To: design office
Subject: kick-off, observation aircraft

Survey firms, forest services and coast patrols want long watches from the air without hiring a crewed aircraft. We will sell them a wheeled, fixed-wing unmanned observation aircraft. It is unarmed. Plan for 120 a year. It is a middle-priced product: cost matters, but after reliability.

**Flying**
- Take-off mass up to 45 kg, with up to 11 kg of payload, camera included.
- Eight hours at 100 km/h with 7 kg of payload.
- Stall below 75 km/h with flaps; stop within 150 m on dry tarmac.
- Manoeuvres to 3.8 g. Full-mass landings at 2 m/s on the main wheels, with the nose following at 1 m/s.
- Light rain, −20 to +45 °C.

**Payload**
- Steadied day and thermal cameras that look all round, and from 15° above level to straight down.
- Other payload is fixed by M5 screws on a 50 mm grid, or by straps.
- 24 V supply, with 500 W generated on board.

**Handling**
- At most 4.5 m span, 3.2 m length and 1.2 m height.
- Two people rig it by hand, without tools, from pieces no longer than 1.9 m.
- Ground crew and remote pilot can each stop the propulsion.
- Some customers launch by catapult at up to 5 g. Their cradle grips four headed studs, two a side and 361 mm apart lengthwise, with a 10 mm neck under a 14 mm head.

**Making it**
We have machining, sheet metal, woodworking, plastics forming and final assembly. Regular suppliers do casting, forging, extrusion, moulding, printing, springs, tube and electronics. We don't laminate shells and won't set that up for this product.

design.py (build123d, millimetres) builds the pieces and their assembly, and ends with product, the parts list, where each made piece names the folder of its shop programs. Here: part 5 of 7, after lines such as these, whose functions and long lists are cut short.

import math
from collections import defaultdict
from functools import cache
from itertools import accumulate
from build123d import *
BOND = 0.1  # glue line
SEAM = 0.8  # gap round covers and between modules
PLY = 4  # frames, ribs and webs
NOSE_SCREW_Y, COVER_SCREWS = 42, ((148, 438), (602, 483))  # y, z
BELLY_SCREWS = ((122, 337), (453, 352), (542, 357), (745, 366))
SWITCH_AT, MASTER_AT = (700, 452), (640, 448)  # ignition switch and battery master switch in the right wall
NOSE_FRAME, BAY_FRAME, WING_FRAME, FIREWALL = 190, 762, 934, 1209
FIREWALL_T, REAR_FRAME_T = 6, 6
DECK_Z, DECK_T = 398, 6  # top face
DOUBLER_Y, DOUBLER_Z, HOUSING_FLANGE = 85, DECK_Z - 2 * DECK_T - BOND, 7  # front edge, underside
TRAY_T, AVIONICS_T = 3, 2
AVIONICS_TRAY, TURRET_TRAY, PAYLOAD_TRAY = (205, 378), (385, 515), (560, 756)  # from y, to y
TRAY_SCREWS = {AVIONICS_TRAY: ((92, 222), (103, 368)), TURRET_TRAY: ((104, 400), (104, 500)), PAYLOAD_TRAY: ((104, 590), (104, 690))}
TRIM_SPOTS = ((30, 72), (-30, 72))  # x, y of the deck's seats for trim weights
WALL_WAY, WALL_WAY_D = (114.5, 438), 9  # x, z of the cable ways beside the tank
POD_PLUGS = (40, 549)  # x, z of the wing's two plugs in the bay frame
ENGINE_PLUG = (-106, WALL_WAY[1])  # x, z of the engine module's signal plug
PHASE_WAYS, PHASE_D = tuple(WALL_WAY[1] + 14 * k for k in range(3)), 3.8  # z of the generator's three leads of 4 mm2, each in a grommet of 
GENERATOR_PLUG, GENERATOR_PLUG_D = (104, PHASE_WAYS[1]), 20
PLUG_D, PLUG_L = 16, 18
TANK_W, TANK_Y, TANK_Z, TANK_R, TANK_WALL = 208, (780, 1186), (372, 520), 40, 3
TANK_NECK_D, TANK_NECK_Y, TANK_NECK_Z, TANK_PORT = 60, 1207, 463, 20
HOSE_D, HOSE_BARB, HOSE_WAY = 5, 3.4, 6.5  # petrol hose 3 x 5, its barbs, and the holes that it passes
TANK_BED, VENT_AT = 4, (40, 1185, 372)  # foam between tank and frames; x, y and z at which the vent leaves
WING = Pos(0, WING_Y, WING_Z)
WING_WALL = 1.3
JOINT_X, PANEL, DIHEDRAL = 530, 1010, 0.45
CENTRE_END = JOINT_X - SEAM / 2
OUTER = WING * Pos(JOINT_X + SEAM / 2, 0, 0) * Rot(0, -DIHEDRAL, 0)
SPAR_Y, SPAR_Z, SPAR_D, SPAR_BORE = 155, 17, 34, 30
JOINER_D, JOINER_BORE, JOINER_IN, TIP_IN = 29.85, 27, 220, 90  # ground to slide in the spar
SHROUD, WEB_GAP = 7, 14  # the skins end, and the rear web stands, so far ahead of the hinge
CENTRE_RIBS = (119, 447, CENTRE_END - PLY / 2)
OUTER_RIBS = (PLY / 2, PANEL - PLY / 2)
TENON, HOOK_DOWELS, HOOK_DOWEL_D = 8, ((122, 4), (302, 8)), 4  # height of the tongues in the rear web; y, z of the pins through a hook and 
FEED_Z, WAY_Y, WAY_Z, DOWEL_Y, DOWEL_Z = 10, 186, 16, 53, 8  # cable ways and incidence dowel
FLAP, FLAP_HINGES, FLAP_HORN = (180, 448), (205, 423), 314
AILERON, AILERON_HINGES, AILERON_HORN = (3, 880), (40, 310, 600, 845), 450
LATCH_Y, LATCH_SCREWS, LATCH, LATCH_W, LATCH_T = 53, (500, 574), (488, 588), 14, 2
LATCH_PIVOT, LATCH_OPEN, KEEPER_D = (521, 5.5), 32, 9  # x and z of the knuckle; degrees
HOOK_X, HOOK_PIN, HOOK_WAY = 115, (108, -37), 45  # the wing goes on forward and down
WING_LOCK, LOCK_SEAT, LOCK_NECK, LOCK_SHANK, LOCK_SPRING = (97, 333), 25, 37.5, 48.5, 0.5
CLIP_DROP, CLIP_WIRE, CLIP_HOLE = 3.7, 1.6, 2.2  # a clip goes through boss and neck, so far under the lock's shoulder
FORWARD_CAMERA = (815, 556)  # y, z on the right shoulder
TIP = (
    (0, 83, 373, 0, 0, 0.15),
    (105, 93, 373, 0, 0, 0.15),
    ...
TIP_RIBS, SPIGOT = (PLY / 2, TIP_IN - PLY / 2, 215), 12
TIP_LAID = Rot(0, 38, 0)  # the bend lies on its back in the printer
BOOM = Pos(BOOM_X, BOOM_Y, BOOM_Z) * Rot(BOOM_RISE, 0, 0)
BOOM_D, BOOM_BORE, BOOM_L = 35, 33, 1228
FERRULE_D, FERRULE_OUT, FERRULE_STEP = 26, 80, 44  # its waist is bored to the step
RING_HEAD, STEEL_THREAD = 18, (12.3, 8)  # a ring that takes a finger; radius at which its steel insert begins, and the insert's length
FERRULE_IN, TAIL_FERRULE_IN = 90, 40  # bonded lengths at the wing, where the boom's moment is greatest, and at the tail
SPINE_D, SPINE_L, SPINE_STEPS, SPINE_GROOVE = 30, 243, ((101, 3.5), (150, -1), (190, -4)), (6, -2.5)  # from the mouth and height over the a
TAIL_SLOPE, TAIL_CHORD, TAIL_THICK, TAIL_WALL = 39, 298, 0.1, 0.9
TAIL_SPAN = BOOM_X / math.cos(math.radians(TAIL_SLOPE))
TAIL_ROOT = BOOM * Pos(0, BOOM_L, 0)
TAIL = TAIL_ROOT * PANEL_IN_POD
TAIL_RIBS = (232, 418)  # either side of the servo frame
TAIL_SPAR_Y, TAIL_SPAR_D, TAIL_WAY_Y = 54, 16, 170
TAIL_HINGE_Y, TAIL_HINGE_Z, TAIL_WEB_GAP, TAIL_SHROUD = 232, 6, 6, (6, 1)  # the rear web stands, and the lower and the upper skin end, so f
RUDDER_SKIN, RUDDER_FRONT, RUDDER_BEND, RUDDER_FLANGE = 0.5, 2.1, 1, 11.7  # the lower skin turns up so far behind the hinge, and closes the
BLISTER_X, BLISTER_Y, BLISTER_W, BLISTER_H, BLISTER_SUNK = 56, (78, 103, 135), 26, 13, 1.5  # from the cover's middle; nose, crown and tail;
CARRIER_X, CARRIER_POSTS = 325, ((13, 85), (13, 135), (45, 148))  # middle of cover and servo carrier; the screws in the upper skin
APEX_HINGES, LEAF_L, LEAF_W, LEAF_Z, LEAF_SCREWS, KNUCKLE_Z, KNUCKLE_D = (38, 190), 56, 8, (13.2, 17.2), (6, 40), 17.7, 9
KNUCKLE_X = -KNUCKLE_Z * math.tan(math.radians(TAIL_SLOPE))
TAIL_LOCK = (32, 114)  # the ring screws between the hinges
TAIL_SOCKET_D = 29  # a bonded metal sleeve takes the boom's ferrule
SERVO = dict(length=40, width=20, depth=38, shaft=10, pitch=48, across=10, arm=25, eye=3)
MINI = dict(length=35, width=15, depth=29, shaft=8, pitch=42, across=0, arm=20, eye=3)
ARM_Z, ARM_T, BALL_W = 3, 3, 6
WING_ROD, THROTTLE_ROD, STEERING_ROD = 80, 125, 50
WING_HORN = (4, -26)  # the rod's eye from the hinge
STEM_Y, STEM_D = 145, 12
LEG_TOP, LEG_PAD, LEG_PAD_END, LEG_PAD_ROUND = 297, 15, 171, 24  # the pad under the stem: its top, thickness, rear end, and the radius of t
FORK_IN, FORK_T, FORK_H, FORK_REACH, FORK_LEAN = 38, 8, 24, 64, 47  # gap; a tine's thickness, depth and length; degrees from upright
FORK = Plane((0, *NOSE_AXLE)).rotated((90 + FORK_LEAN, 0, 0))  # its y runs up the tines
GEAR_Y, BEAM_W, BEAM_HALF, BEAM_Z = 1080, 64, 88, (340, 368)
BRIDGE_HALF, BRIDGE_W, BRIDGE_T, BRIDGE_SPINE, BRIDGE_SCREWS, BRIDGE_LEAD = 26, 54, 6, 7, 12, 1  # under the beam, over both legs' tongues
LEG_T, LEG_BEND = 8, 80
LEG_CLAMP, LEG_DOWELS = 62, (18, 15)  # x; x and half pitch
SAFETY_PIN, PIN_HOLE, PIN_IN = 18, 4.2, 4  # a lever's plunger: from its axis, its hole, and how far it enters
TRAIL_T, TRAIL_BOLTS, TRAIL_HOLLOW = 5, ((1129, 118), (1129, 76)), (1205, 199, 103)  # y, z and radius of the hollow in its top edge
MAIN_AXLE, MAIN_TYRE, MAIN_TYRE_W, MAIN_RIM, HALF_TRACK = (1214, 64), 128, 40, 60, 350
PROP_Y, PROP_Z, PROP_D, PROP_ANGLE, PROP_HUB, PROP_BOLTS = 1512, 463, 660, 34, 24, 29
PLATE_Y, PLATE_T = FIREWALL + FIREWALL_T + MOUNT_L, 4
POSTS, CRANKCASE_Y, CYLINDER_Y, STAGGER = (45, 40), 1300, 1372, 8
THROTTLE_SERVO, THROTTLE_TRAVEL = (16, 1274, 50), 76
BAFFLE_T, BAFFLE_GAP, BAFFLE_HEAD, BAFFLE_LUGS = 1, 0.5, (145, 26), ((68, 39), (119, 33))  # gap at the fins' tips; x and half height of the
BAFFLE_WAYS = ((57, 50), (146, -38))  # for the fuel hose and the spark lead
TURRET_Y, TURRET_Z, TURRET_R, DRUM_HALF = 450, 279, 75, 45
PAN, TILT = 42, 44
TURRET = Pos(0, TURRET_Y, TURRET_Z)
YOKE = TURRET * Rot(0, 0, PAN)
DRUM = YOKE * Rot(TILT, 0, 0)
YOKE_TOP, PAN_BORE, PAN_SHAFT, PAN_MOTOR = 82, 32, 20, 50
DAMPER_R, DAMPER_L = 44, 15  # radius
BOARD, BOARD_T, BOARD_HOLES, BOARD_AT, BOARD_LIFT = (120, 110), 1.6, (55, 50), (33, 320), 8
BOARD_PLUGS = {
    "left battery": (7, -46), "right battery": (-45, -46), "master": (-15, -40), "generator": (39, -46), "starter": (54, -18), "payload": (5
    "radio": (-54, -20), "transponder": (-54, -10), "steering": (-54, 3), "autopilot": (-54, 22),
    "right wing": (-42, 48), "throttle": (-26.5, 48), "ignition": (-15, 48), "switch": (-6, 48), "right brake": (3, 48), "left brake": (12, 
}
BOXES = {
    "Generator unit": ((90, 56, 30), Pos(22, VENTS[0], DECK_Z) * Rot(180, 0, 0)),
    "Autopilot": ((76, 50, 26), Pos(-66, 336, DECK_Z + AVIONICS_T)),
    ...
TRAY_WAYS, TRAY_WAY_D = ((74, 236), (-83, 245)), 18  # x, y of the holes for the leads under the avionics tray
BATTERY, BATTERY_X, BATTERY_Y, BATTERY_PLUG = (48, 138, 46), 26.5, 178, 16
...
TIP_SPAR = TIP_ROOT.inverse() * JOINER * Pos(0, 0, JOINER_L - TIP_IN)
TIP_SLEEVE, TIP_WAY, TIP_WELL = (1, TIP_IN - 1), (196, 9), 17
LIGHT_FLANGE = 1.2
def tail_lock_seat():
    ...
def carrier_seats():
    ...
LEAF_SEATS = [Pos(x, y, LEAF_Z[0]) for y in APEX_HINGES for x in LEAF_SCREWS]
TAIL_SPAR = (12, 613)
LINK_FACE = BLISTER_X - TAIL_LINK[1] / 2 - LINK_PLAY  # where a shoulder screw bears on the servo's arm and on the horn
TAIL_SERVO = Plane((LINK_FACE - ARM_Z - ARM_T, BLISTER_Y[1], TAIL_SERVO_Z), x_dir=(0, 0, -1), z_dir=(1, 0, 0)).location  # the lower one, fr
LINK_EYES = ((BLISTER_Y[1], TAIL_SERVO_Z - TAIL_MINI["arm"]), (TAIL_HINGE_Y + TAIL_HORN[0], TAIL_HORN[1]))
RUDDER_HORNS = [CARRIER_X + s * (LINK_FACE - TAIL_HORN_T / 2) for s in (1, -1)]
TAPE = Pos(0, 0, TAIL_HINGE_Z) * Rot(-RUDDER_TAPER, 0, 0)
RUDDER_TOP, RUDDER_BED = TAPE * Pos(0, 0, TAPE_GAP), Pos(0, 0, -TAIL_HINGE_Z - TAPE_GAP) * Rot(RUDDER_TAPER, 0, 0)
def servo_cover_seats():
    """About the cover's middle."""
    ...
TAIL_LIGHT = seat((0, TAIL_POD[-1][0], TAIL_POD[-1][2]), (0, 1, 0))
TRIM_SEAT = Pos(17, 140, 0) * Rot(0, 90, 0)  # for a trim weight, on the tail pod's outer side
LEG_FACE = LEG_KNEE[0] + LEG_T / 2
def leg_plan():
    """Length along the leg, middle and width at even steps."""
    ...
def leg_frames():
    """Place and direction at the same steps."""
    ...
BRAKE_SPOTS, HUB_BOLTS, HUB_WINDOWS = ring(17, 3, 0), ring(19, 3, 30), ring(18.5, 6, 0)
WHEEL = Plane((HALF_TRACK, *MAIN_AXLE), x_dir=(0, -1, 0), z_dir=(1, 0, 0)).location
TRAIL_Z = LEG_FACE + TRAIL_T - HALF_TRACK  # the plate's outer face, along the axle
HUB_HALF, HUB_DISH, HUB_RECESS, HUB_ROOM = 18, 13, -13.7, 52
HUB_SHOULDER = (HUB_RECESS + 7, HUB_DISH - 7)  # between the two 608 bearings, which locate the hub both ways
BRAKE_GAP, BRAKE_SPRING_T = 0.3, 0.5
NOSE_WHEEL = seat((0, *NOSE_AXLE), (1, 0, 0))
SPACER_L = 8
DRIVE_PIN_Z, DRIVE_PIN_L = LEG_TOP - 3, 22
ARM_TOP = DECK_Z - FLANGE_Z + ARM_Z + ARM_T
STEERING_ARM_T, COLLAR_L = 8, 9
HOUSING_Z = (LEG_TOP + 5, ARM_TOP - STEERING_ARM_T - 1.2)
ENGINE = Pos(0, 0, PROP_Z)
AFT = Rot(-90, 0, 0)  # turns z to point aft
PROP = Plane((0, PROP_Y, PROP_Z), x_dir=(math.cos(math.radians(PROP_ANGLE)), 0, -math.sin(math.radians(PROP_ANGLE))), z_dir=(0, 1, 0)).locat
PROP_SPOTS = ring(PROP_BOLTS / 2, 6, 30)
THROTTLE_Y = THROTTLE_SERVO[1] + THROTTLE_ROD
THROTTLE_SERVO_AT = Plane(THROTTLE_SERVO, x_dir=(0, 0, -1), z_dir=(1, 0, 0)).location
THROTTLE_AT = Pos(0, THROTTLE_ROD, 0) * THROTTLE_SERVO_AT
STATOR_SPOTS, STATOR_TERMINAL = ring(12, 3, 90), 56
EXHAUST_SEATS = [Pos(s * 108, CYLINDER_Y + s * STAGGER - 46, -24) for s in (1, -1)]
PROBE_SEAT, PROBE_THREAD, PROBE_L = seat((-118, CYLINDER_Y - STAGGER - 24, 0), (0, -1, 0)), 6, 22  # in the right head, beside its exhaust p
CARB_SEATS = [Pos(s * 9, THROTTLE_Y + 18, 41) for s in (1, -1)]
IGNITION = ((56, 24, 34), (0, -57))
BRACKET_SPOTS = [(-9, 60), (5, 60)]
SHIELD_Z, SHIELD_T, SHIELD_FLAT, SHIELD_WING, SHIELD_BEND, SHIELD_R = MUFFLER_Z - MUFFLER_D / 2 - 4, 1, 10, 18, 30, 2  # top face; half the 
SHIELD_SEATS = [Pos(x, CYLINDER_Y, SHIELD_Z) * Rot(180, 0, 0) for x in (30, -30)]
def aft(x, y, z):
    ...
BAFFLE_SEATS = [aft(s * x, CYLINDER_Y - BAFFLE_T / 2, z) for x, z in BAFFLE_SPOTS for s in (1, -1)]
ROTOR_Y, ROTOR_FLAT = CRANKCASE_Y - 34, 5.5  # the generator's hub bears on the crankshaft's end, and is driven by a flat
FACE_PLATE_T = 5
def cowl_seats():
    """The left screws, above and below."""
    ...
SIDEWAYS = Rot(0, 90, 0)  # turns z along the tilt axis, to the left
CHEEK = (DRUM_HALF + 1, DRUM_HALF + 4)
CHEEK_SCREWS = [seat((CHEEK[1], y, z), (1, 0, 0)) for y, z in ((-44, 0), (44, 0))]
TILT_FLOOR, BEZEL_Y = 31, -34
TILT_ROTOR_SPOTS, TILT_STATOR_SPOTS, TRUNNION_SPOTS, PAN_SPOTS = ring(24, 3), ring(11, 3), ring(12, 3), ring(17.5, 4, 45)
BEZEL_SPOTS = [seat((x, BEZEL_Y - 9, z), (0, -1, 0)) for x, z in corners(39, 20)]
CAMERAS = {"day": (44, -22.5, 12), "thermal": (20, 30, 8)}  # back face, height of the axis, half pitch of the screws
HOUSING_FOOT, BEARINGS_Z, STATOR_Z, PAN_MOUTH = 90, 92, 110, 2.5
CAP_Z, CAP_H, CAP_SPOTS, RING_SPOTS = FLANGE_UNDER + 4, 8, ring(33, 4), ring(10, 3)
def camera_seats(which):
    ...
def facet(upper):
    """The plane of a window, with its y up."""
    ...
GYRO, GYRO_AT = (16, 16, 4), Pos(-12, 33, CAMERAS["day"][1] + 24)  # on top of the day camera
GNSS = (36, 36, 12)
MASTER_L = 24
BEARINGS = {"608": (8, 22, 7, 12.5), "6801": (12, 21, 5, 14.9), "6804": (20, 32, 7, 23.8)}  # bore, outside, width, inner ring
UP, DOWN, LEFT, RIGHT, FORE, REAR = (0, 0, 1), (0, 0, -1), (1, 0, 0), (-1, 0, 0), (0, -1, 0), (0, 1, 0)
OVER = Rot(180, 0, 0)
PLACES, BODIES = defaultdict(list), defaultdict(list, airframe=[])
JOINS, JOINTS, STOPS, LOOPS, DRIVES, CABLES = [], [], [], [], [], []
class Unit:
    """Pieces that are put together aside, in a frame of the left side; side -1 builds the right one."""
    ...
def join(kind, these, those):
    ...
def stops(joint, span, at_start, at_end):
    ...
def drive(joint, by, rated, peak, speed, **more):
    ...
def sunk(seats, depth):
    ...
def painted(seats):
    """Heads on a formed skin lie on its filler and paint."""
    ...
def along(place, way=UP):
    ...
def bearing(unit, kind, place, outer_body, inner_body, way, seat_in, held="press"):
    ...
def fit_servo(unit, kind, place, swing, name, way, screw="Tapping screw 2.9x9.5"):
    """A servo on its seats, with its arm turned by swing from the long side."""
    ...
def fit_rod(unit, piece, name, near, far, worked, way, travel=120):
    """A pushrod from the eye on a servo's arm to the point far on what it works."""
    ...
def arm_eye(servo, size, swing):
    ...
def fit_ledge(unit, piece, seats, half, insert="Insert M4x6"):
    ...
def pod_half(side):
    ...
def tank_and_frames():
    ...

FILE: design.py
def build_pod(u):
    left, left_half = pod_half(1)
    u.steps += left.steps
    inside = [fit_ledge(u, "Nose ledge", [nose_seat(), *both(on_pod(*COVER_SCREWS[0]))], left_half), fit_ledge(u, "Belly bow", both(on_pod(*BELLY_SCREWS[0])), left_half)]
    inside.append(u.put("Cover bow", way=RIGHT, travel=280, glue=left_half))
    middle, frames = tank_and_frames()
    u.take(middle, RIGHT, 300)
    deck = Unit("deck")
    frames.append(deck.put("Bay deck"))
    deck.screw("T-nut M4", [Pos(x, y, DECK_Z - DECK_T) * OVER for tray in TRAY_SCREWS for x, y in tray_spots(tray)], 12, press=frames[-1])
    deck.screw("T-nut M4", [Pos(x, y, DECK_Z - DECK_T) * OVER for x, y in TRIM_SPOTS], 12, press=frames[-1])
    frames.append(deck.put("Deck doubler", way=DOWN, travel=20, glue=frames[-1]))
    u.take(deck, RIGHT, 300)
    frames.append(u.put("Nose frame", way=RIGHT, travel=260, glue=frames[-2:]))
    right, right_half = pod_half(-1)
    u.take(right, RIGHT, 160)
    join("glue", frames, [left_half, right_half])
    join("glue", right_half, [left_half, *inside])
    join("glue", ["Left rear hardpoint-1", "Right rear hardpoint-1"], "Firewall-1")
    join("glue", ["Left front hardpoint-1", "Right front hardpoint-1", "Longeron-1", "Longeron-2"], "Wing frame-1")
    join("glue", ["Longeron-1", "Longeron-2", "Bay deck-1", "Keel-1"], "Bay frame-1")


def fit_steering(u):
    stem = u.hinge("nose steering", "airframe", Pos(0, STEM_Y, 0), (-30, 30))
    column = Unit("steering housing", Pos(0, STEM_Y, 0))
    housing = column.put("Steering housing")
    column.screw("Flanged bush", [Pos(0, 0, HOUSING_Z[1]), Pos(0, 0, HOUSING_Z[0]) * OVER], 20, press=housing)
    u.take(column, [(0, 0, -20), (0, 12, 0), (0, 0, -105)])
    u.put("Washer M4", [Pos(x, y, DECK_Z) for x, y in HOUSING_SCREWS], travel=20)
    u.screw("Button screw M4x20", [Pos(x, y, DECK_Z + 0.8) for x, y in HOUSING_SCREWS])
    shaft = Unit("steering stem", column.frame, body=stem)
    shaft.put("Dowel 3x22", Pos(-DRIVE_PIN_L / 2, 0, DRIVE_PIN_Z) * SIDEWAYS, LEFT, 30, press=(journal := shaft.put("Steering stem")))
    u.take(shaft, DOWN, 130)
    u.put("Steering arm", Pos(0, STEM_Y, ARM_TOP) * Rot(0, 0, 180), UP, 180, stem)
    u.put("Dowel 3x22", Pos(-DRIVE_PIN_L / 2, STEM_Y, ARM_TOP - STEERING_ARM_T / 2) * SIDEWAYS, [(26, 0, 0), (0, 0, 180)], body=stem, press=journal)
    drive(stem, fit_servo(u, "Servo", STEERING_SERVO, 0, "steering", UP, "Button screw M3x14"), 2, 3.2, 300)
    for x, y in steering_servo_spots():
        u.put("Nut M3", Pos(x, y, DECK_Z - DECK_T) * OVER, [(0, 0, -30), (0, STEM_Y + 20 - y, 0), (0, 0, -90)])
    fit_rod(u, "Steering rod", "steering", arm_eye(STEERING_SERVO, SERVO, 0), Vector(0, STEM_Y - SERVO["arm"], ARM_TOP + BALL_W / 2), stem, UP, 180)


def fit_boxes(u, tray, thickness):
    for name in boxes_on(tray):
        u.put(name, u.frame.inverse() * BOXES[name][1], along(BOXES[name][1]), 30)
        u.screw("Button screw M3x8", [u.frame.inverse() * s for s in box_seats(name, thickness)])


def fit_trays(u):
    deck = Pos(0, 0, DECK_Z)
    rear = Unit("payload tray", deck)
    rear.put("Payload tray")
    fit_boxes(rear, PAYLOAD_TRAY, TRAY_T)
    u.take(rear, [(0, 0, 8), (0, -50, 0), (0, 0, 200)])
    u.take(turret(), UP, 390)
    front = Unit("avionics", deck)
    front.put("Tray grommet", [Pos(x, y, AVIONICS_T) for x, y in TRAY_WAYS], travel=15, snap=front.put("Avionics tray"))
    fit_boxes(front, AVIONICS_TRAY, AVIONICS_T)
    front.put("Rangefinder", Pos(RANGEFINDER_X, RANGEFINDER_Y, 0), DOWN, 20)
    front.screw("Button screw M3x8", [Pos(x, y, AVIONICS_T) for x, y in RANGEFINDER_SCREWS])
    front.put("Board spacer", [Pos(x, y, AVIONICS_T) for x, y in BOARD_SPOTS], travel=20)
    front.put("Power board", Pos(*BOARD_AT, BOARD_Z - DECK_Z), travel=40)
    front.screw("Button screw M3x5", [s for x, y in BOARD_SPOTS for s in (Pos(x, y, 0) * OVER, Pos(x, y, BOARD_Z - DECK_Z + BOARD_T))])
    u.take(front, UP, 280)
    u.screw("Button screw M4x10", [Pos(x, y, DECK_Z + (AVIONICS_T if tray == AVIONICS_TRAY else TRAY_T)) for tray in TRAY_SCREWS for x, y in tray_spots(tray)])
    u.put("Battery post", [Pos(x, y, DECK_Z) for x, y in POST_SPOTS], travel=200)
    u.screw("Washer M4", [Pos(x, y, DOUBLER_Z) * OVER for x, y in POST_SPOTS], 100)
    u.screw("Button screw M4x20", [Pos(x, y, DOUBLER_Z - 0.8) * OVER for x, y in POST_SPOTS], 100)
    u.put("Battery tray", Pos(0, BATTERY_Y, BATTERY_Z - TRAY_T), travel=200)
    for side in (1, -1):
        pack = Unit("battery", Pos(BATTERY_X, BATTERY_Y, BATTERY_Z), side)
        name = pack.put("Battery")
        pack.steps.append({"put": [band := pack.copy("Battery band")], "in_place": "wound"})
        join("glue", band, name)
        u.take(pack, UP, 200)
    cage = Unit("battery cage", Pos(0, BATTERY_Y, BATTERY_Z))
    name = cage.put("Battery cage")
    cage.put("Satellite receiver", Pos(0, GNSS_Y, CAGE[2]), travel=20)
    cage.screw("Button screw M3x8", [Pos(x, GNSS_Y + y, CAGE[2] - CAGE_WALL) * OVER for x, y in box_screws(GNSS)])
    cage.put("Battery pad", [Pos(0, y, BATTERY[2]) for y in PADS_Y], DOWN, 20, glue=name)
    u.take(cage, UP, 200)
    u.screw("Button screw M4x16", [Pos(x, y, BATTERY_Z + CAGE_FOOT) for x, y in POST_SPOTS])


# ---------------------------------------------------------------- turret
def camera_drum(pan):
    u = Unit("camera drum", DRUM, body="camera tilt")
    u.hinge("camera tilt", pan, SIDEWAYS, (-20 - TILT, 90 - TILT))
    drum = u.put("Turret drum")
    u.screw("Insert M3x4", [SIDEWAYS * Pos(x, y, TILT_FLOOR) for x, y in TILT_ROTOR_SPOTS], 20, press=drum)
    for which in CAMERAS:
        block_unit = Unit(f"{which} camera", DRUM, body=u.body)
        name = block_unit.put(f"{which.capitalize()} camera")
        if which == "day":
            block_unit.put("Gyro", GYRO_AT, travel=15, glue=name)
        u.take(block_unit, FORE, 120) if which == "day" else u.step([name], FORE, 120)
        u.screw("Cap screw M3x10", [s * Pos(0, 0, 5) for s in camera_seats(which)], 45)
    motor = [u.copy("Tilt motor stator", Rot(-TILT, 0, 0) * SIDEWAYS, pan), u.copy("Tilt motor rotor", SIDEWAYS)]
    u.step(motor, LEFT, 30)
    drive("camera tilt", motor, 0.15, 0.3, 120)
    u.screw("Button screw M3x6", [SIDEWAYS * Pos(x, y, TILT_FLOOR + 2) for x, y in TILT_ROTOR_SPOTS], 20)
    inner = bearing(u, "6801", SIDEWAYS * Pos(0, 0, -DRUM_HALF), u.body, pan, RIGHT, drum, "glue")
    front = Unit("bezel", DRUM, body=u.body)
    bezel = front.put("Turret bezel")
    for glass, upper in (("Thermal window", True), ("Day window", False)):
        front.put(glass, way=tuple(facet(upper).z_dir), travel=10, glue=bezel)
    u.take(front, FORE, 30)
    u.screw("Tapping screw 2.2x16", BEZEL_SPOTS)
    return u, inner


def turret():
    u = Unit("turret", YOKE, body="camera pan")
    u.hinge("camera pan", "airframe", Location())
    yoke, pivot, sides = u.put("Turret yoke"), SIDEWAYS * Pos(0, 0, -CHEEK[1]) * OVER, (Location(), Rot(0, 0, 180))
    u.screw("Insert M3x3", [pivot * Pos(x, y, 0) for x, y in TRUNNION_SPOTS] + [place * s for place in sides for s in CHEEK_SCREWS], press=yoke)
    u.screw("Insert M3x4", [Pos(x, y, YOKE_TOP) for x, y in PAN_SPOTS], press=yoke)
    drum, inner = camera_drum(u.body)
    u.take(drum, DOWN, 170)
    u.screw("Button screw M3x8", [SIDEWAYS * Pos(x, y, CHEEK[1]) for x, y in TILT_STATOR_SPOTS])
    u.put("Trunnion", pivot, RIGHT, 30, press=inner)
    u.screw("Button screw M3x6", [pivot * Pos(x, y, 3) for x, y in TRUNNION_SPOTS])
    for place in sides:
        u.put("Turret cheek", place, along(place, LEFT), 40)
        u.screw("Button screw M3x6", [place * s * Pos(0, 0, 3) for s in CHEEK_SCREWS], 25)
    shaft = u.put("Pan shaft", travel=20)
    u.screw("Button screw M3x8", [Pos(x, y, YOKE_TOP + 4) for x, y in PAN_SPOTS])
    base, level, feet = Unit("turret base", TURRET), DECK_Z - TURRET_Z, ring(DAMPER_R, 4, 45)
    base.put("Turret tray", Pos(0, -TURRET_Y, level))
    base.put("Turret damper", [Pos(x, y, level + TRAY_T) for x, y in feet], travel=20)
    base.screw("Button screw M4x8", [Pos(x, y, level) * OVER for x, y in feet])
    housing = base.put("Pan housing", travel=50)
    base.screw("Button screw M4x10", [Pos(x, y, CAP_Z) for x, y in feet])
    fit_boxes(base, TURRET_TRAY, TRAY_T)
    u.take(base, UP, 60)
    for z in (BEARINGS_Z, BEARINGS_Z + BEARINGS["6804"][2]):
        bearing(u, "6804", Pos(0, 0, z), "airframe", u.body, UP, housing)
    motor = [u.copy("Pan motor stator", body="airframe"), u.copy("Pan motor rotor")]
    u.step(motor, UP, 100)
    join("glue", motor[0], housing)
    join("glue", motor[1], shaft)
    drive(u.body, motor, 0.3, 0.6, 120)
    u.put("Encoder head", Rot(0, 0, -PAN), body="airframe", glue=housing)
    u.put("Encoder ring")
    u.put("Lock nut", Pos(0, 0, STATOR_Z + 17))
    cap = Rot(0, 0, -PAN) * Pos(0, 0, CAP_Z)
    u.put("Pan cap", cap, body="airframe")
    u.screw("Button screw M3x6", [cap * Pos(x, y, 2) for x, y in CAP_SPOTS], body="airframe")
    top = cap * Pos(0, 0, CAP_H)
    u.step([u.copy("Slip ring", top, "airframe"), rotor := u.copy("Slip ring rotor", top)], UP, 50)
    join("glue", rotor, shaft)
    u.screw("Tapping screw 2.2x6.5", [top * Pos(x, y, 1.5) for x, y in RING_SPOTS], body="airframe")
    return u


# ---------------------------------------------------------------- landing gear
def fit_nose_leg(u):
    leg, steering = Unit("nose leg", body="nose steering"), "nose steering"
    leg.put("Nose leg")
    wheel = Unit("nose wheel", NOSE_WHEEL, body="nose wheel")
    wheel.hinge(wheel.body, steering, Location())
    hub = wheel.put("Nose hub")
    wheel.put("Nose tyre", travel=40, glue=hub)
    bearing(wheel, "608", Pos(0, 0, -SPACER_L / 2) * OVER, wheel.body, steering, DOWN, hub, "glue")
    wheel.put("Axle spacer", Pos(0, 0, -SPACER_L / 2), travel=30, body=steering)
    bearing(wheel, "608", Pos(0, 0, SPACER_L / 2), wheel.body, steering, UP, hub, "glue")
    wheel.screw("Axle spacer", [side * Pos(0, 0, FORK_IN / 2 - SPACER_L) for side in (Location(), OVER)], 20, steering)
    leg.take(wheel, tuple(-FORK.y_dir), 100)
    leg.screw("Button screw M8x65", [NOSE_WHEEL * Pos(0, 0, FORK_IN / 2 + FORK_T)])
    leg.screw("Nut M8", [NOSE_WHEEL * OVER * Pos(0, 0, FORK_IN / 2 + FORK_T)], 20)
    u.take(leg, DOWN, 50)
    under = Pos(0, STEM_Y, LEG_TOP - LEG_PAD) * Rot(0, 0, -90) * OVER
    u.put("Clamp collar", under, DOWN, 30, steering)
    u.step([u.copy(piece, under * Pos(x, 0, COLLAR_L), steering) for piece, x in (("Nose lever", 0), ("Safety pin", -SAFETY_PIN))], DOWN, 30)


def fit_main_leg(u, side):
    leg = Unit("main leg", side=side)
    leg.put("*main leg")
    arm = Unit("trailing arm", WHEEL, side)
    arm.put("Trailing plate", WHEEL.inverse() * Pos(LEG_FACE + TRAIL_T / 2, 0, 0))
    arm.put("Main axle", travel=30)
    arm.screw("Nut M8", [Pos(0, 0, TRAIL_Z - TRAIL_T) * OVER], 20)
    coil = arm.put("Brake coil", travel=50)
    arm.screw("Button screw M3x10", [Pos(x, y, TRAIL_Z - TRAIL_T) * OVER for x, y in BRAKE_SPOTS])
    leg.take(arm, LEFT, 40)
    leg.screw("Button screw M6x20", [seat((LEG_FACE + TRAIL_T, y, z), LEFT) for y, z in TRAIL_BOLTS])
    leg.screw("Nut M6", [seat((LEG_FACE - LEG_T, y, z), RIGHT) for y, z in TRAIL_BOLTS], 20)
    wheel = Unit("wheel", WHEEL, side)
    wheel.body = wheel.hinge(wheel.name, "airframe", Location())
    hub = wheel.put("Main hub")
    wheel.put("Main tyre", travel=50, glue=hub)
    bearing(wheel, "608", Pos(0, 0, HUB_RECESS), wheel.body, "airframe", DOWN, hub)
    wheel.put("Hub spacer", Pos(0, 0, HUB_SHOULDER[0]), travel=30, body="airframe")
    bearing(wheel, "608", Pos(0, 0, HUB_SHOULDER[1]), wheel.body, "airframe", UP, hub)
    brake = f"{wheel.hand}brake"
    spring, disc = wheel.copy("Brake spring"), wheel.copy("Brake disc", body=brake)
    wheel.step([spring, disc], DOWN, 20)
    JOINTS.append({"name": brake, "type": "slide", "on": wheel.body, "moves": brake, "at": wheel.spot(0, 0, HUB_RECESS), "axis": wheel.way(DOWN), "range": [0, BRAKE_GAP], "holds_by": "load"})
    stops(brake, (0, BRAKE_GAP), [disc, spring], [disc, coil])
    wheel.screw("Cap screw M3x30", [Pos(x, y, HUB_DISH) for x, y in HUB_BOLTS])
    leg.take(wheel, LEFT, 50)
    leg.screw("Nut M8", [WHEEL * Pos(0, 0, HUB_DISH)], 25)
    v, under = beside(u, side, Location()), Pos(LEG_CLAMP, GEAR_Y, BEAM_Z[0] - LEG_T) * Rot(0, 0, 90) * OVER
    v.take(leg, [(BRIDGE_HALF, 0, 0), (0, 0, -40)])
    v.step([v.copy("Leg lever", under), v.copy("Leg safety pin", under * Pos(-SAFETY_PIN, 0, 0))], DOWN, 30)


# ---------------------------------------------------------------- engine
def engine_module():
    u, spin = Unit("engine", ENGINE), "propeller"
    u.hinge(spin, "airframe", AFT * Pos(0, 0, PROP_Y) * OVER)  # a positive turn pushes the air aft
    engine = [u.copy("Engine"), u.copy("Crankshaft", body=spin)]
    u.step(engine, UP, 0)
    drive(spin, engine, 6, 8, 42000)  # the autopilot works the engine through its throttle and ignition
    u.screw("Head probe", [PROBE_SEAT], 15)
    front = aft(0, CRANKCASE_Y, 0)
    u.put("Generator stator", front, FORE, 50)
    u.screw("Cap screw M4x12", [aft(x, CRANKCASE_Y - 6, z) * OVER for x, z in STATOR_SPOTS], 40)
    u.put("Generator rotor", front, FORE, 50, spin)
    u.screw("Cap screw M6x16", [aft(0, ROTOR_Y - 4, 0) * OVER], body=spin)
    u.hinge("throttle", "airframe", THROTTLE_AT, (-THROTTLE_TRAVEL / 2, THROTTLE_TRAVEL / 2))
    u.step([carburettor := u.copy("Carburettor"), u.copy("Throttle lever", THROTTLE_AT * Rot(0, 0, 90), "throttle")], UP, 40)
    u.screw("Cap screw M4x12", CARB_SEATS, 30)
    u.put("Air filter", seat((0, THROTTLE_Y - 13, THROTTLE_SERVO[2] + 3), FORE), [(0, -12, 0), (0, 0, 40)], clamp=carburettor)
    back, face = Unit("engine plate", ENGINE), PLATE_Y + PLATE_T
    back.put("Engine plate", Pos(0, PLATE_Y, 0))
    unit_at = aft(IGNITION[1][0], face, IGNITION[1][1])
    back.put("Ignition unit", unit_at, REAR, 70)
    back.screw("Button screw M3x10", [unit_at * Pos(x, y, -PLATE_T) * OVER for x, y in box_screws(IGNITION[0])])
    back.put("Throttle bracket", way=REAR, travel=70)
    back.screw("Tapping screw 2.9x13", [aft(x, PLATE_Y, z) * OVER for x, z in BRACKET_SPOTS])
    drive("throttle", fit_servo(back, "Mini servo", THROTTLE_SERVO_AT, 90, "throttle", [(32, 0, 0), (0, 0, 60)]), 0.8, 1.3, 400)
    back.put("Engine post", [aft(x, face, z) for x, z in corners(*POSTS)], REAR, 20)
    back.screw("Cap screw M5x12", [aft(x, PLATE_Y, z) * OVER for x, z in corners(*POSTS)])
    u.take(back, FORE, 70)
    u.screw("Cap screw M5x16", [aft(x, CRANKCASE_Y + 7, z) for x, z in corners(*POSTS)])
    fit_rod(u, "Long pushrod", "throttle", arm_eye(THROTTLE_SERVO_AT, MINI, 90), arm_eye(THROTTLE_AT, MINI, 90).position, "throttle", UP, 30)
    return u

def fit_engine(u):
    u.take(engine_module(), REAR, 40)
    u.screw("Button screw M6x12", [aft(x, PLATE_Y + PLATE_T, z) for x, z in MOUNT_SPOTS])
    u.put("Muffler", ENGINE, DOWN, 60)
    u.screw("Cap screw M4x12", [ENGINE * s * Pos(0, dy, -4) * OVER for s in EXHAUST_SEATS for dy in (15, -15)])
    u.put("Heat shield", ENGINE * Pos(0, CYLINDER_Y, SHIELD_Z - SHIELD_T), DOWN, 30)
    u.screw("Button screw M4x6", [ENGINE * s * Pos(0, 0, SHIELD_T) for s in SHIELD_SEATS])
    for side in (1, -1):
        baffle = Unit("baffle", ENGINE * Pos(0, CYLINDER_Y, 0), side)
        baffle.put("Baffle grommet", [aft(x, BAFFLE_T / 2, z) for x, z in BAFFLE_WAYS[side > 0:]], REAR, 15, snap=baffle.put("Cylinder baffle"))
        beside(u, side, Location()).take(baffle, LEFT, 140)
    u.screw("Button screw M3x6", [ENGINE * s * Pos(0, 0, BAFFLE_T) for s in BAFFLE_SEATS])
    cowl = Unit("cowl")
    halves = [left := cowl.put("Left cowl half"), cowl.put("Right cowl half", way=RIGHT, glue=left)]
    cowl.put("Scoop", glue=halves)
    cowl.put("Left cooling duct", way=LEFT, glue=halves[0])
    cowl.put("Right cooling duct", way=RIGHT, glue=halves[1])
    u.take(cowl, REAR, 330)
    u.screw("Tapping screw 2.9x9.5", sunk(both(*cowl_seats()), -2 * BOND))  # the formed wall stays a little thicker
    u.put("Propeller", PROP, REAR, 40, "propeller")
    u.put("Propeller plate", PROP * Pos(0, 0, PROP_HUB / 2), REAR, 20, "propeller")
    u.screw("Cap screw M5x40", [PROP * Pos(x, y, PROP_HUB / 2 + FACE_PLATE_T) for x, y in PROP_SPOTS], body="propeller")


# ---------------------------------------------------------------- wing and tail
def beside(u, side, frame):
    """Adds steps to a unit, in another frame or on another side."""
    other = Unit("", frame, side, u.body)
    other.steps = u.steps
    return other


def fit_web(u, piece, line, gap, hinges, bracket_piece, ribs):
    """The rear spar with its brackets, bonded to the ribs."""
    spar = Unit(piece.lower(), u.frame * line, u.side)
    name = spar.put(piece, Pos(0, -gap - PLY / 2, 0))
    brackets = spar.put(bracket_piece, [Pos(x, 0, 0) for x in hinges], REAR, 20, glue=name)
    u.take(spar, REAR, 40)
    join("glue", name, ribs)
    return name, brackets


def fit_lower_skin(u, piece, hatches, ribs):
    lower = Unit(piece.strip("*").lower(), u.frame, u.side)
    name = lower.put(piece)
    for place in sunk(hatches, -WING_WALL - BOND):
        frame = lower.put("Hatch frame", place, UP, 30, glue=name)
        lower.screw("T-nut M3", [place * Pos(x, y, PLY) for x, y in HATCH_SPOTS], 12, press=frame)
    u.take(lower, DOWN, 80)
    join("glue", name, ribs)
    return name


def fit_surface(u, name, piece, place, layout, span):
    """An aileron or flap, in a unit whose frame is the hinge line. Its angle counts trailing edge down."""
    moving, (ends, _, horn_x) = Unit(name, u.frame * place, u.side), layout
    moving.body = moving.hinge(moving.name, "airframe", Pos(horn_x, 0, 0) * Rot(0, -90, 0), span)
    foam = moving.put(f"{piece} core", SURFACE_BED)
    ribs = moving.put("Nose rib", [Pos(x, 0, 0) for x in nose_ribs(*layout)], FORE, 20, glue=foam)
    moving.put(f"{piece} skin", way=LEFT, travel=ends[1] - ends[0] + 10, glue=[foam, *ribs])
    moving.put("Wing horn", Pos(horn_x, 0, 0), DOWN, 30, glue=[foam, *ribs[-2:]])
    u.take(moving, REAR, 40)


def fit_wing_servo(u, name, x):
    """The servo on its hatch, and its rod, in a unit whose frame is the hinge line."""
    under = Pos(x, 0, 0) * UNDER
    hatch = Unit(f"{name} servo", u.frame * under, u.side)
    hatch.put("*servo hatch")
    drive(u.hand + name, fit_servo(hatch, "Servo", WING_SERVO, 90, u.hand + name, [(0, 0, 0.5), (0, 0, 50)]), 2, 3.2, 300)
    u.take(hatch, along(UNDER, DOWN), 50)
    u.screw("Button screw M3x6", [under * HATCH_MIDDLE * Pos(a, b, 0) * OVER for a, b in HATCH_SPOTS])
    near, far = under * arm_eye(WING_SERVO, SERVO, 90), Vector(x + LINK_X, *WING_HORN)
    fit_rod(u, "Pushrod", u.hand + name, near, far, u.hand + name, tuple((far - near.position).normalized()), 70)


def fit_latch_block(u, piece, latch, way, rib_name):
    fitting = Unit(piece.strip("*"), u.frame, u.side)
    name = fitting.put(piece)
    fitting.screw("Insert M5x7", [latch], press=name)
    u.take(fitting, way, 60)
    join("glue", name, rib_name)
    return name


def centre_wing():
    u = Unit("centre wing", WING)
    spar = u.put("Centre spar", Pos(-CENTRE_END, SPAR_Y, SPAR_Z) * SIDEWAYS)
    laid = core_frame("centre")
    ribs, hooks, sockets, ends, blocks, cores = [], [], [], [], [], [u.put("Middle core", laid, along(laid), 70, glue=spar)]
    for side in (1, -1):
        v = beside(u, side, WING)
        pair = Unit("hook", WING, side)
        hook = pair.put("Wing hook", Pos(HOOK_X, 0, 0))
        pair.put("Hook grommet", Pos(HOOK_X - PLY / 2, WAY_Y, WAY_Z) * SIDEWAYS, LEFT, 20, glue=hook)
        ribs.append(pair.put("Centre rib", Pos(CENTRE_RIBS[0], 0, 0), LEFT, 20, glue=hook))
        pair.put("Dowel 4x8", [Pos(HOOK_X - PLY / 2, *spot) * SIDEWAYS for spot in HOOK_DOWELS], LEFT, 20, glue=hook)
        hooks.append(hook)
        v.take(pair, LEFT, CENTRE_END)
        join("glue", [hook, ribs[-1]], spar)
        cores.append(v.put("*centre core", laid, along(laid), 70, glue=[spar, ribs[-1]]))
        ribs.append(v.put("Centre rib", Pos(CENTRE_RIBS[1], 0, 0), LEFT, JOINT_X + 10 - CENTRE_RIBS[1], glue=[spar, cores[-1]]))
        sockets.append(v.put("*boom socket", way=LEFT, glue=[spar, ribs[-1]]))
        v.screw("Insert M6x8", [plunger_seat(BOOM_IN_WING * FRONT_FERRULE * BELOW)], press=sockets[-1])
        at_boom = BOOM_IN_WING * FRONT_FERRULE * Pos(0, 0, FERRULE_OUT + SEAM) * OVER
        spine = v.put("Boom spine", BOOM_IN_WING * FRONT_FERRULE, along(at_boom), SPINE_L + 10, glue=sockets[-1])
        v.put("Socket", at_boom, along(at_boom), 110, glue=spine)
        end = v.put("Centre rib", Pos(CENTRE_RIBS[-1], 0, 0), LEFT, 20, glue=[spar, sockets[-1]])
        v.put("Socket", WING_PLUG, LEFT, 30, glue=end)
        ends.append(end)
        blocks.append(fit_latch_block(v, "*inner latch block", latch_seats()[0], FORE, end))
        v.put("Dowel 8x40", DOWEL, LEFT, 30, glue=blocks[-1])
    mount = u.put("Pitot block", way=FORE, travel=30, glue=ribs[1])
    spar_web, brackets = fit_web(u, "Centre web", HINGE["centre"], WEB_GAP, [s * x for s in (1, -1) for x in FLAP_HINGES], "Wing hinge bracket", ribs)
    edge = u.put("Centre trailing edge", way=REAR, travel=40, glue=[spar_web, *hooks])
    inner = [*ribs, *cores, *sockets, *ends, spar_web, edge]
    lower = fit_lower_skin(u, "Centre lower skin", both(HATCHES["centre"] * HATCH_MIDDLE), inner)
    upper = u.put("Centre upper skin", glue=[*inner, *blocks, mount, lower])
    u.put("Pitot tube", PITOT_AT, FORE, 30, glue=mount)
    saddle = Unit("saddle")
    saddle.screw("Forward camera", [on_pod(*FORWARD_CAMERA, -1)], 20, glue=(fairing := saddle.put("Wing saddle")))
    u.take(saddle, FORE, 100)
    join("glue", fairing, upper)
    for side, bracket_name in zip((1, -1), brackets[::len(FLAP_HINGES)]):
        v = beside(u, side, WING * HINGE["centre"])
        fit_surface(v, "flap", "Flap", Pos(FLAP_HORN, 0, 0), FLAP_LAYOUT, (0, 35))
        v.put("Flap wire", Pos(FLAP[0], 0, 0) * SIDEWAYS, LEFT, JOINT_X + 10 - FLAP[0], glue=bracket_name)
        fit_wing_servo(v, "flap", FLAP_HORN)
    return u


def wing_tip(side):
    u = Unit("tip", OUTER * TIP_ROOT, side)
    sleeve = u.put("Tip sleeve", TIP_SPAR * Pos(0, 0, TIP_SLEEVE[0] + SEAM))
    ribs = [u.put(piece, Pos(x, 0, 0), along(TIP_SPAR, way), 10, glue=sleeve) for piece, x, way in zip(("Tip root rib", "Tip inner rib"), TIP_RIBS, (DOWN, UP))]
    u.put("Plug", TIP_ROOT.inverse() * TIP_PLUG, along(TIP_SPAR, DOWN), 30, glue=ribs[0])
    lock = u.put("*tip lock block", way=FORE, travel=40, glue=ribs[0])
    lower = u.put("*tip lower skin", way=DOWN, travel=30, glue=ribs)
    ribs += [u.put("Tip outer rib", Pos(TIP_RIBS[2], 0, 0), travel=40, glue=lower), u.put("*tip bend", TIP_LAID.inverse(), travel=40, glue=lower)]
    u.put("*tip upper skin", travel=50, glue=[*ribs, lock, lower])
    u.screw("Tapping screw 2.2x6.5", painted(tip_lock_seats()))
    u.put("*winglet", way=along(tip_frame(TIP[-1]), LEFT), travel=30)
    u.screw("Tapping screw 2.9x9.5", WINGLET_SCREWS)
    u.screw("*navigation light", [tip_light()], 15)
    u.screw("Tapping screw 2.2x6.5", sunk(winglet_seats()[:2], -LIGHT_FLANGE) + winglet_seats()[2:])
    return u


def outer_wing(side):
    u = Unit("outer wing", OUTER, side)
    joiner, ribs = u.put("Wing joiner", JOINER), []
    laid = core_frame("outer")
    bushes = u.put("Spar bush", bush_places(), along(JOINER), PANEL + TIP_IN + 10)
    foam = u.put("*outer core", laid, along(laid), 70, glue=bushes)
    ribs.append(u.put("Root rib", Pos(OUTER_RIBS[0], 0, 0), along(JOINER, DOWN), JOINER_IN + 20))
    end = Unit("end rib", OUTER, side)
    ribs.append(end.put("End rib", Pos(OUTER_RIBS[1], 0, 0)))
    end.put("Tip lock pin", TIP_ROOT * TIP_PIN * Pos(0, 0, -TIP_PIN_IN), along(JOINER, DOWN), 80, glue=ribs[-1])
    u.take(end, along(JOINER), TIP_IN + 20)
    join("glue", ribs, foam)
    join("glue", [ribs[0], bushes[0]], joiner)
    u.put("Plug", IN_OUTER * WING_PLUG, along(JOINER, DOWN), 30, glue=ribs[0])
    u.put("Socket", TIP_PLUG, along(JOINER), 30, glue=ribs[1])
    fitting = fit_latch_block(u, "*outer latch block", IN_OUTER * latch_seats()[1], UP, ribs[0])
    spar_web, brackets = fit_web(u, "Outer web", HINGE["outer"], WEB_GAP, AILERON_HINGES, "Wing hinge bracket", ribs)
    inner = [*ribs, foam, spar_web, u.put("*fixed trailing edge", way=REAR, travel=40, glue=spar_web)]
    lower = fit_lower_skin(u, "*outer lower skin", [HATCHES["outer"] * HATCH_MIDDLE], inner)
    u.put("*outer upper skin", way=along(IN_OUTER * latch_frame()), glue=[*inner, fitting, lower])
    v = beside(u, side, OUTER * HINGE["outer"])
    fit_surface(v, "aileron", "*aileron", Location(), AILERON_LAYOUT, (-20, 20))
    v.put("Aileron wire", Pos(AILERON[0], 0, 0) * SIDEWAYS, LEFT, PANEL + TIP_IN, glue=brackets[0])
    fit_wing_servo(v, "aileron", AILERON_HORN)
    u.take(wing_tip(side), along(JOINER), TIP_IN + 10)
    u.screw("Ring screw M5x16", [TIP_ROOT * TIP_SCREW], 30)
    return u


def boom(side):
    u = Unit("boom", BOOM, side)
    shell = u.put("Boom", AFT)
    for piece, place in (("Boom ferrule", FRONT_FERRULE), ("Tail ferrule", Pos(0, BOOM_L, 0) * REAR_FERRULE)):
        end = u.put(piece, place, along(place), FERRULE_IN + 10, glue=shell)
        u.put("Plug", place * Pos(0, 0, FERRULE_OUT + SEAM) * OVER, along(place), 30, glue=end)
        u.screw("Locking insert", [ferrule_seat(place, STEEL_THREAD[0])], 15)
    return u


def link_seat(hand, eye):
    """For the shoulder screw in the front (0) or rear (1) eye of the lower or, flipped, the upper link."""
    return Pos(CARRIER_X, 0, 0) * hand(Pos(LINK_FACE, *LINK_EYES[eye]) * SIDEWAYS)


TAIL_DRIVES = (("lower", lambda place: place, -90), ("upper", flipped, 90))  # each servo's name, place, and the swing of its arm


def ruddervator(side):
    """With its links, and hinged to the rear web. Its angle counts trailing edge down."""
    u = Unit("ruddervator", TAIL * HINGE["tail"], side)
    u.body = u.hinge(u.name, "airframe", Pos(CARRIER_X, 0, TAIL_HINGE_Z) * Rot(0, -90, 0), (-25, 25))
    joint, lower = JOINTS[-1], u.put("*rudder lower skin", RUDDER_BED)
    foam = u.put("*rudder core", RUDDER_BED * Pos(0, 0, BOND), along(RUDDER_BED), 20, glue=lower)
    u.put("Tail horn", [Pos(x, 0, 0) for x in RUDDER_HORNS], along(RUDDER_BED), 30, glue=[lower, foam])
    v = beside(u, side, TAIL)
    for which, hand, _ in TAIL_DRIVES:
        name, pin = f"{u.body} {which} link", link_seat(hand, 1)
        v.put("Tail link", Pos(CARRIER_X, 0, 0) * hand(Pos(BLISTER_X, 0, 0)), DOWN, 30, name)
        v.screw("Link screw", [pin], 10)
        v.hinge(name, f"{u.body} {which} arm", link_seat(hand, 0) * Pos(0, 0, BLISTER_X - LINK_FACE))
        LOOPS.append({"between": [name, u.body], "at": v.spot(*point(pin, 0, 0, BLISTER_X - LINK_FACE)), "axis": v.way(LEFT)})
    spar_web = u.put("Tail web", Pos(0, -TAIL_WEB_GAP - PLY / 2, 0), travel=30, body="airframe")
    joint["flexes"] = tape = u.put("Hinge tape", TAPE, travel=20, body="airframe", glue=[spar_web, foam])
    u.put("Rudder upper skin", RUDDER_TOP * Pos(0, 0, RUDDER_SKIN / 2), travel=20, glue=[tape, foam, lower])
    return u, spar_web, tape


def tail_half(side):
    u = Unit("tail", TAIL, side)
    spar = u.put("Tail spar", Pos(TAIL_SPAR[0], TAIL_SPAR_Y, 0) * SIDEWAYS)
    ribs = [u.put("Tail rib", Pos(x, 0, 0), LEFT, TAIL_SPAN - x, glue=spar) for x in TAIL_RIBS]
    ribs.append(u.put("Tail servo frame", Pos(CARRIER_X, 0, 0), REAR, 180, glue=[spar, *ribs]))
    end = Unit("tail pod", TAIL_ROOT, side)
    pod = end.put("*tail pod")
    end.put("Floating socket", REAR_FERRULE * Pos(0, 0, FERRULE_OUT + SEAM) * OVER, FORE, 110, glue=pod)
    end.put("Tail socket", REAR_FERRULE, FORE, FERRULE_OUT + 10, glue=pod)
    end.screw("Tail light", [TAIL_LIGHT], 15, glue=pod)
    end.screw("Insert M6x8", [plunger_seat(REAR_FERRULE)], press=pod)
    end.screw("Insert M4x6", [TRIM_SEAT], press=pod)
    u.take(end, LEFT, 50)
    join("glue", pod, spar)
    ribs += [pod, u.put("*apex cap", way=RIGHT, travel=50, glue=spar)]
    servos, moving = Unit("tail servos", TAIL * Pos(CARRIER_X, 0, 0), side), f"{u.hand}ruddervator"
    servos.put("Tail servo carrier")
    for which, hand, swing in TAIL_DRIVES:  # the links give 0.8 of each servo's torque
        drive(moving, fit_servo(servos, "Tail servo", hand(TAIL_SERVO), swing, f"{moving} {which}", along(hand(TAIL_SERVO))), 0.8, 1.3, 350)
    surface, spar_web, tape = ruddervator(side)
    u.take(surface, DOWN, 40)
    join("glue", spar_web, ribs)
    u.put("*tail upper skin", glue=[*ribs, tape, u.put("*tail lower skin", way=DOWN, travel=20, glue=[*ribs, spar_web])], travel=30)
    u.put("Hinge leaf", [Pos(0, y, 0) for y in APEX_HINGES], travel=20)
    u.screw("Tapping screw 2.9x13", [s * Pos(0, 0, LEAF_Z[1] - LEAF_Z[0]) for s in LEAF_SEATS])
    u.take(servos, DOWN, 40)
    u.screw("Tapping screw 2.9x13", painted(carrier_seats()))
    for which, hand, _ in TAIL_DRIVES:
        u.screw("Link screw", [link_seat(hand, 0)], 10, f"{moving} {which} arm")
    u.put("Tail servo cover", Pos(CARRIER_X, 0, 0), DOWN, 30)
    u.screw("Tapping screw 2.2x6.5", painted([Pos(CARRIER_X, 0, 0) * s for s in servo_cover_seats()]))
    return u


def fit_latch(u):
    frame, (x, z) = latch_frame(), LATCH_PIVOT
    u.screw("Latch keeper", [latch_seats()[1]], 15)
    name = u.hinge(f"{u.hand}latch", "airframe", frame * Pos(x, 0, z) * Rot(90, 0, 0), (0, LATCH_OPEN))
    base, arm = u.copy("Latch base", frame), u.copy("Wing latch", frame, name)
    u.step([base, arm], along(frame), 20)
    JOINTS[-1]["holds_by"] = [arm, base]
    stops(name, (0, LATCH_OPEN), [arm, f"Latch keeper-{len(PLACES['Latch keeper'])}"], [arm, base])
    u.screw("Button screw M5x10", [latch_seats()[0] * Pos(0, 0, LATCH_T)])


def lock_ferrule(u, place, radius, lock=Location()):
    u.screw("Index plunger", [plunger_seat(place * lock)], 20)
    u.screw("Ring screw M5x10", [ferrule_seat(place, radius)])


def fit_wings(u):
    u.take(centre_wing(), [*((0, move.X, move.Y) for move in hook_path()), (0, 0, 120)])
    u.put("Wave washer M8", [WING * s for s in both(Pos(*WING_LOCK, LOCK_SEAT - LOCK_SPRING))], travel=20)
    u.screw("Wing lock", [WING * s for s in both(Pos(*WING_LOCK, LOCK_SEAT))], LOCK_SHANK + 10)
    for side in (1, -1):
        beside(u, side, WING).put("Lock clip", Pos(*WING_LOCK, LOCK_SEAT - CLIP_DROP), LEFT, 30, clamp="Centre trailing edge-1")
    tail = Unit("tail")
    tail.take(tail_half(1))
    tail.put("Apex strap", TAIL * Pos(0, TAIL_LOCK[1], 0) * Rot(0, -TAIL_SLOPE, 0), along(TAIL, RIGHT), 60)
    beside(tail, -1, TAIL).take(tail_half(-1), LEFT, 60)
    knuckles = [TAIL * aft(KNUCKLE_X, y, KNUCKLE_Z) for y in APEX_HINGES]
    tail.screw("Cap screw M4x14", [k * OVER * Pos(0, 0, LEAF_W / 2) for k in knuckles])
    tail.screw("Nut M4", [k * Pos(0, 0, LEAF_W / 2) for k in knuckles], 12)
    tail.screw("Ring screw M5x16", both(*painted([TAIL * tail_lock_seat()])))
    for side in (1, -1):
        v = beside(u, side, WING)
        v.take(outer_wing(side), LEFT, JOINER_IN + 10)
        fit_latch(v)
        v = beside(u, side, BOOM)
        v.take(boom(side), REAR, FERRULE_OUT + 20)
        lock_ferrule(v, FRONT_FERRULE, SPINE_D / 2, BELOW)
    u.take(tail, along(BOOM, REAR), FERRULE_OUT + 20)
    for side in (1, -1):
        lock_ferrule(beside(u, side, TAIL_ROOT), REAR_FERRULE, TAIL_SOCKET_D / 2)


# ---------------------------------------------------------------- harness
def lead(u, d, *corners_at, finish="black rubber"):
    """A cable through points (x, y, z, and a body if it isn't the unit's), bent round each at 3.5 diameters."""
    spots, bodies = [Vector(u.spot(*tuple(c)[:3])) for c in corners_at], [(*c, u.body)[3] for c in corners_at]
    ways = [(b - a).normalized() for a, b in zip(spots, spots[1:])]
    through = [[bodies[0], spots[0], ways[0]]]
    for body, spot, before, after in zip(bodies[1:], spots[1:], ways, ways[1:]):
        short = max(3.5 * d * math.tan(math.radians(before.get_angle(after)) / 2), 1)
        through += [[body, spot - before * short, before], [body, spot + after * short, after]]
    through.append([bodies[-1], spots[-1], ways[-1]])
    CABLES.append({"d": d, "finish": finish, "through": [[body, [round(v, 2) for v in spot], [round(v, 3) for v in way]] for body, spot, way in through]})


def on_board(name):
    return BOARD_AT[0] + BOARD_PLUGS[name][0], BOARD_AT[1] + BOARD_PLUGS[name][1], BOARD_Z + BOARD_T


def on_box(name, x=0):
    size, place = BOXES[name]
    return tuple(point(place, x, 0, size[2] + 4))


def rise(terminal, z):
    """Out of a terminal that faces up or down."""
    return [terminal, (*terminal[:2], z)]


def hop(u, d, a, b, z, *via, **more):
    lead(u, d, *rise(a, z), *[(x, y, z) for x, y in via], *rise(b, z)[::-1], **more)


def along_wall(start, level, lane, to_y):
    """Up to a level, behind the avionics to a lane (x, z) between the deck and a longeron, and aft in it."""
    x, z = lane
    side = math.copysign(1, x)
    behind = [(start[0] + side * 20, 386, level), (side * 84, 388, level)] if side * start[0] < 55 else [(start[0], 378, level)] * (start[1] < 360)
    return [*rise(start, level), *behind, (side * 108, 410, min(z + 6, 428)), (x, 440, z), (x, to_y, z)]


def beside_tank(side, z):
    """From the bay, through the frames, to the tank's rear end."""
    return [(side * WALL_WAY[0], y, z) for y in (BAY_FRAME - 20, TANK_Y[1] - 22)]

def wire_bay(u):
    red, upper, lower, inner, outer = {"finish": "#b3261e rubber"}, WALL_WAY[1], WALL_WAY[1] - 20, 119, 124.5
    for side, name in ((1, "left battery"), (-1, "right battery")):
        lead(u, 4.5, (side * BATTERY_X + BATTERY_PLUG, BATTERY_Y + BATTERY[1] / 2 + 9, BATTERY_Z + 24), *rise(on_board(name), BATTERY_Z + 24)[::-1], **red)
    x, y = TRAY_WAYS[0]
    lead(u, 5, *rise(on_box("Generator unit", 22), 345), (x, y - 2, 345), (x, y - 2, 442), *rise(on_board("generator"), 442)[::-1], **red)
    lead(u, 2.5, *rise(on_box("Generator unit", 12), 352), (x - 3, y + 4, 352), (x - 3, y + 4, 420), (92, 262, 424), *rise(on_board("starter"), 424)[::-1])
    hop(u, 3, on_board("radio"), on_box("Main radio", 18), 440)
    hop(u, 4, on_board("autopilot"), on_box("Autopilot", 15), 446)
    hop(u, 2.5, on_box("Main radio", 4), on_box("Autopilot", 4), 442)
    hop(u, 2.5, on_box("Backup radio", -6), on_box("Autopilot", -22), 440)
    hop(u, 2.5, (0, BATTERY_Y + GNSS_Y, BATTERY_Z + CAGE[2] + GNSS[2] + 4), on_box("Autopilot", 9), 508)
    x, y = TRAY_WAYS[1]
    lead(u, 2.5, (RANGEFINDER_X - 22, y + 4, 380), (x, y, 380), (x, y, 446), *rise(on_box("Autopilot", -10), 446)[::-1])
    lead(u, 3, point(STEERING_SERVO, 0, -SERVO["shaft"], -5), (-STEERING_ROD, 170, DECK_Z + 14), (-STEERING_ROD, 236, DECK_Z + 14), (-25, 252, DECK_Z + 14), (-25, 270, 424), *rise(on_board("steering"), 424)[::-1])
    hop(u, 3, on_board("turret"), on_box("Gimbal driver", 9), 436)
    top = TURRET_Z + CAP_Z + CAP_H + 1.5
    hop(u, 3, on_box("Gimbal driver", 3), (3, TURRET_Y, top), 448)
    hop(u, 2.5, (-3, TURRET_Y, top), on_box("Main radio", -4), 452)
    for x, y, z in ((-3, -2, 12), (-9, 2, 16)):  # pan motor and encoder
        hop(u, 2.5, on_box("Gimbal driver", x), (19.5, TURRET_Y + y, TURRET_Z + STATOR_Z + z), 439)
    # along the walls
    for side, name in ((1, "left wing"), (-1, "right wing")):
        x, z = side * POD_PLUGS[0], POD_PLUGS[1]
        lead(u, 5, *along_wall(on_board(name), 432, (side * inner, 419), 690), (side * 104, 727, 445), (side * 104, 727, 500), (side * 72, 727, z), (x, 727, z), (x, BAY_FRAME + PLY - PLUG_L, z))
    x, z = -POD_PLUGS[0], POD_PLUGS[1] + 4.5
    lead(u, 2.5, *along_wall(on_box("Main radio", -14), 449, (-outer, 404), 690), (-104, 716, 445), (-104, 716, 500), (-72, 716, z), (x, 716, z), (x, BAY_FRAME + PLY - PLUG_L, z))  # video of the forward camera
    y, z = MASTER_AT
    lead(u, 5, *along_wall(on_board("master"), 440, (-inner, 426), 560), (-123, y - 40, z), (-123, y - MASTER_L / 2, z), **red)
    y, z = SWITCH_AT
    lead(u, 2.5, *along_wall(on_board("switch"), 428, (-outer, 426), 660), (-outer, y - 22, z), (-outer, y - 6.5, z), **red)
    lead(u, 4, *along_wall(on_board("payload"), 425, (inner, 405), 690), (100, 712, 434), (-20, 716, 434), *rise(on_box("Payload outlet"), 434)[::-1])
    for start, level, z, x in ((on_board("transponder"), 436, 420, -2), (on_box("Autopilot", 30), 443, 426, -10)):
        lead(u, 2.5, *along_wall(start, level, (outer, z), 680), (96, 706, 440), *rise(on_box("Transponder", x), 440)[::-1])
    # to the engine module, through the firewall's two plugs
    face = PLATE_Y + PLATE_T + IGNITION[0][2] + 4, PROP_Z + IGNITION[1][1]
    back, mouth = FIREWALL + FIREWALL_T - PLUG_L, FIREWALL + FIREWALL_T + PLUG_L
    for k, way in enumerate(PHASE_WAYS):
        step, (x, z) = (k - 1) * (PHASE_D + 0.7), GENERATOR_PLUG
        under, lane = 372 - step, PHASE_WAYS[0] + 4 + step
        lead(u, PHASE_D, *rise(on_box("Generator unit", 34 + step), 344 - step), (80, 346, 344 - step), (96, 385, under), (96, 538 - step, under), (104, 538 - step, lane), (WALL_WAY[0], 575, lane), (WALL_WAY[0], 705, lane),
             *beside_tank(1, way), (x, back - 6, z + step), (x, back, z + step), **red)
        lead(u, PHASE_D, (x, mouth, z + step), (x, 1256, z + step), (88, CRANKCASE_Y - 5, PROP_Z + step), (STATOR_TERMINAL, CRANKCASE_Y - 5, PROP_Z + step), **red)
    x = -ENGINE_PLUG[0]
    for name, lane, dz in (("ignition", (-outer, 420), -1.6), ("throttle", (-inner, 412), 1.6)):
        lead(u, 3, *along_wall(on_board(name), 424 + 2 * dz, lane, 700), *beside_tank(-1, upper + dz), (-x, back - 6, upper + dz), (-x, back, upper + dz))
    lead(u, 3, (-x, mouth, upper - 1.6), (-x, 1262, upper - 1.6), (-64, 1290, face[1]), (-20, 1290, face[1]), (-20, *face))
    lead(u, 3, (-x, mouth, upper + 1.6), (-x, 1246, upper + 1.6), (-92, 1262, 490), (-62, 1272, 515), point(ENGINE * THROTTLE_SERVO_AT, 0, 0, -MINI["depth"]))
    lead(u, 2, *along_wall(on_box("Autopilot", -16), 438, (-outer, 409), 700), *beside_tank(-1, lower + 2), (-100, FIREWALL - 12, lower), (-100, 1224, lower), (-80, 1224, lower + 14), (0, 1224, lower + 14), (0, 1224, TANK_NECK_Z - 11))  # fuel level
    aside, probe = 2.2, point(ENGINE * PROBE_SEAT, 0, 0, PROBE_L)  # head temperature, beside the leads of ignition and throttle
    lead(u, 1.6, *along_wall(on_box("Autopilot", -28), 438, (-inner, 407), 700), *[(a + aside, b, c) for a, b, c in beside_tank(-1, upper)], (aside - x, back - 6, upper), (aside - x, back, upper))
    lead(u, 1.6, (aside - x, mouth, upper), (aside - x, 1250, upper), (probe.X, 1285, probe.Z), probe)
    lead(u, 2.5, (20, *face), (20, 1316, face[1]), (20, 1316, PROP_Z - 30))  # Hall pickup
    for s in (1, -1):  # spark plugs
        y, way, level = CYLINDER_Y + s * STAGGER + 22, BAFFLE_WAYS[1][0], PROP_Z + BAFFLE_WAYS[1][1]
        lead(u, 5, (s * 6, *face), (s * 6, 1301, face[1] - 4), (s * 66, 1288, face[1]), (s * 112, 1280, 428), (s * way, 1300, level), (s * way, y + 8, level), (s * 141, y, PROP_Z - 6))
    y, z, hose = TANK_NECK_Y + 16, PROP_Z + THROTTLE_SERVO[2], {"finish": "#d8b62a rubber"}
    lead(u, HOSE_D, (-20, y, TANK_NECK_Z), (-58, y, TANK_NECK_Z), (-58, 1290, 470), (-66, 1322, 506), (-BAFFLE_WAYS[0][0], 1350, z), (-BAFFLE_WAYS[0][0], THROTTLE_Y, z), (-24, THROTTLE_Y, z), **hose)  # fuel hose
    # In the tank, the feed hose ends on the floor in a weighted felt filter, the vent at the roof, and the level probe runs from roof to floor; drawn as plain lines
    floor, roof = TANK_Z[0] + TANK_WALL, TANK_Z[1] - TANK_WALL
    for name, via in (("feed", [(1120, floor + 4), (1060, floor + 3)]), ("vent", [(1110, roof - 5), (800, roof - 3)]), ("probe", [(1070, roof - 10), (1000, roof - 10), (1000, floor)])):
        start = point(BUNG, *STUBS[name], -20)
        lead(u, 4 if name == "probe" else HOSE_D, start, (start.X, TANK_Y[1] - 20, start.Z), *[(start.X, *spot) for spot in via], **({} if name == "probe" else hose))
    x, _, z = VENT_AT
    lead(u, HOSE_D, (20, y, TANK_NECK_Z), (x, y, TANK_NECK_Z), (x, y + 5, z), (x, VENT_AT[1], z), (x, VENT_AT[1], belly_ways()[1].position.Z - 2), **hose)  # vent, overboard
    # to the sockets in the belly, and from their plugs down the legs
    for side, name in ((1, "left brake"), (-1, "right brake")):
        v, way = Unit("", side=side), belly_ways()[0]
        socket, y = point(way, 0, 0, -6), way.position.Y
        down = [(WALL_WAY[0], y + 4, lower - 1), (111, y + 2, 398), (94, y, 369), (socket.X + 5.3, y, socket.Z + 1)]
        lead(u, 3, *along_wall(on_board(name), 421, (side * outer, 414), 700), beside_tank(side, lower - 1)[0], *[(side * a, b, c) for a, b, c in down])
        edge = [(at.X, y + width / 2 + 2, at.Z) for (at, _), (_, y, width) in zip(leg_frames(), leg_plan())][13:38:4]
        lead(v, 3, point(way, 0, 0, 12), point(way, 0, 0, 26), *edge, (325.5, 1190, 120), (325.5, MAIN_AXLE[0] - 9, MAIN_AXLE[1] + 21))
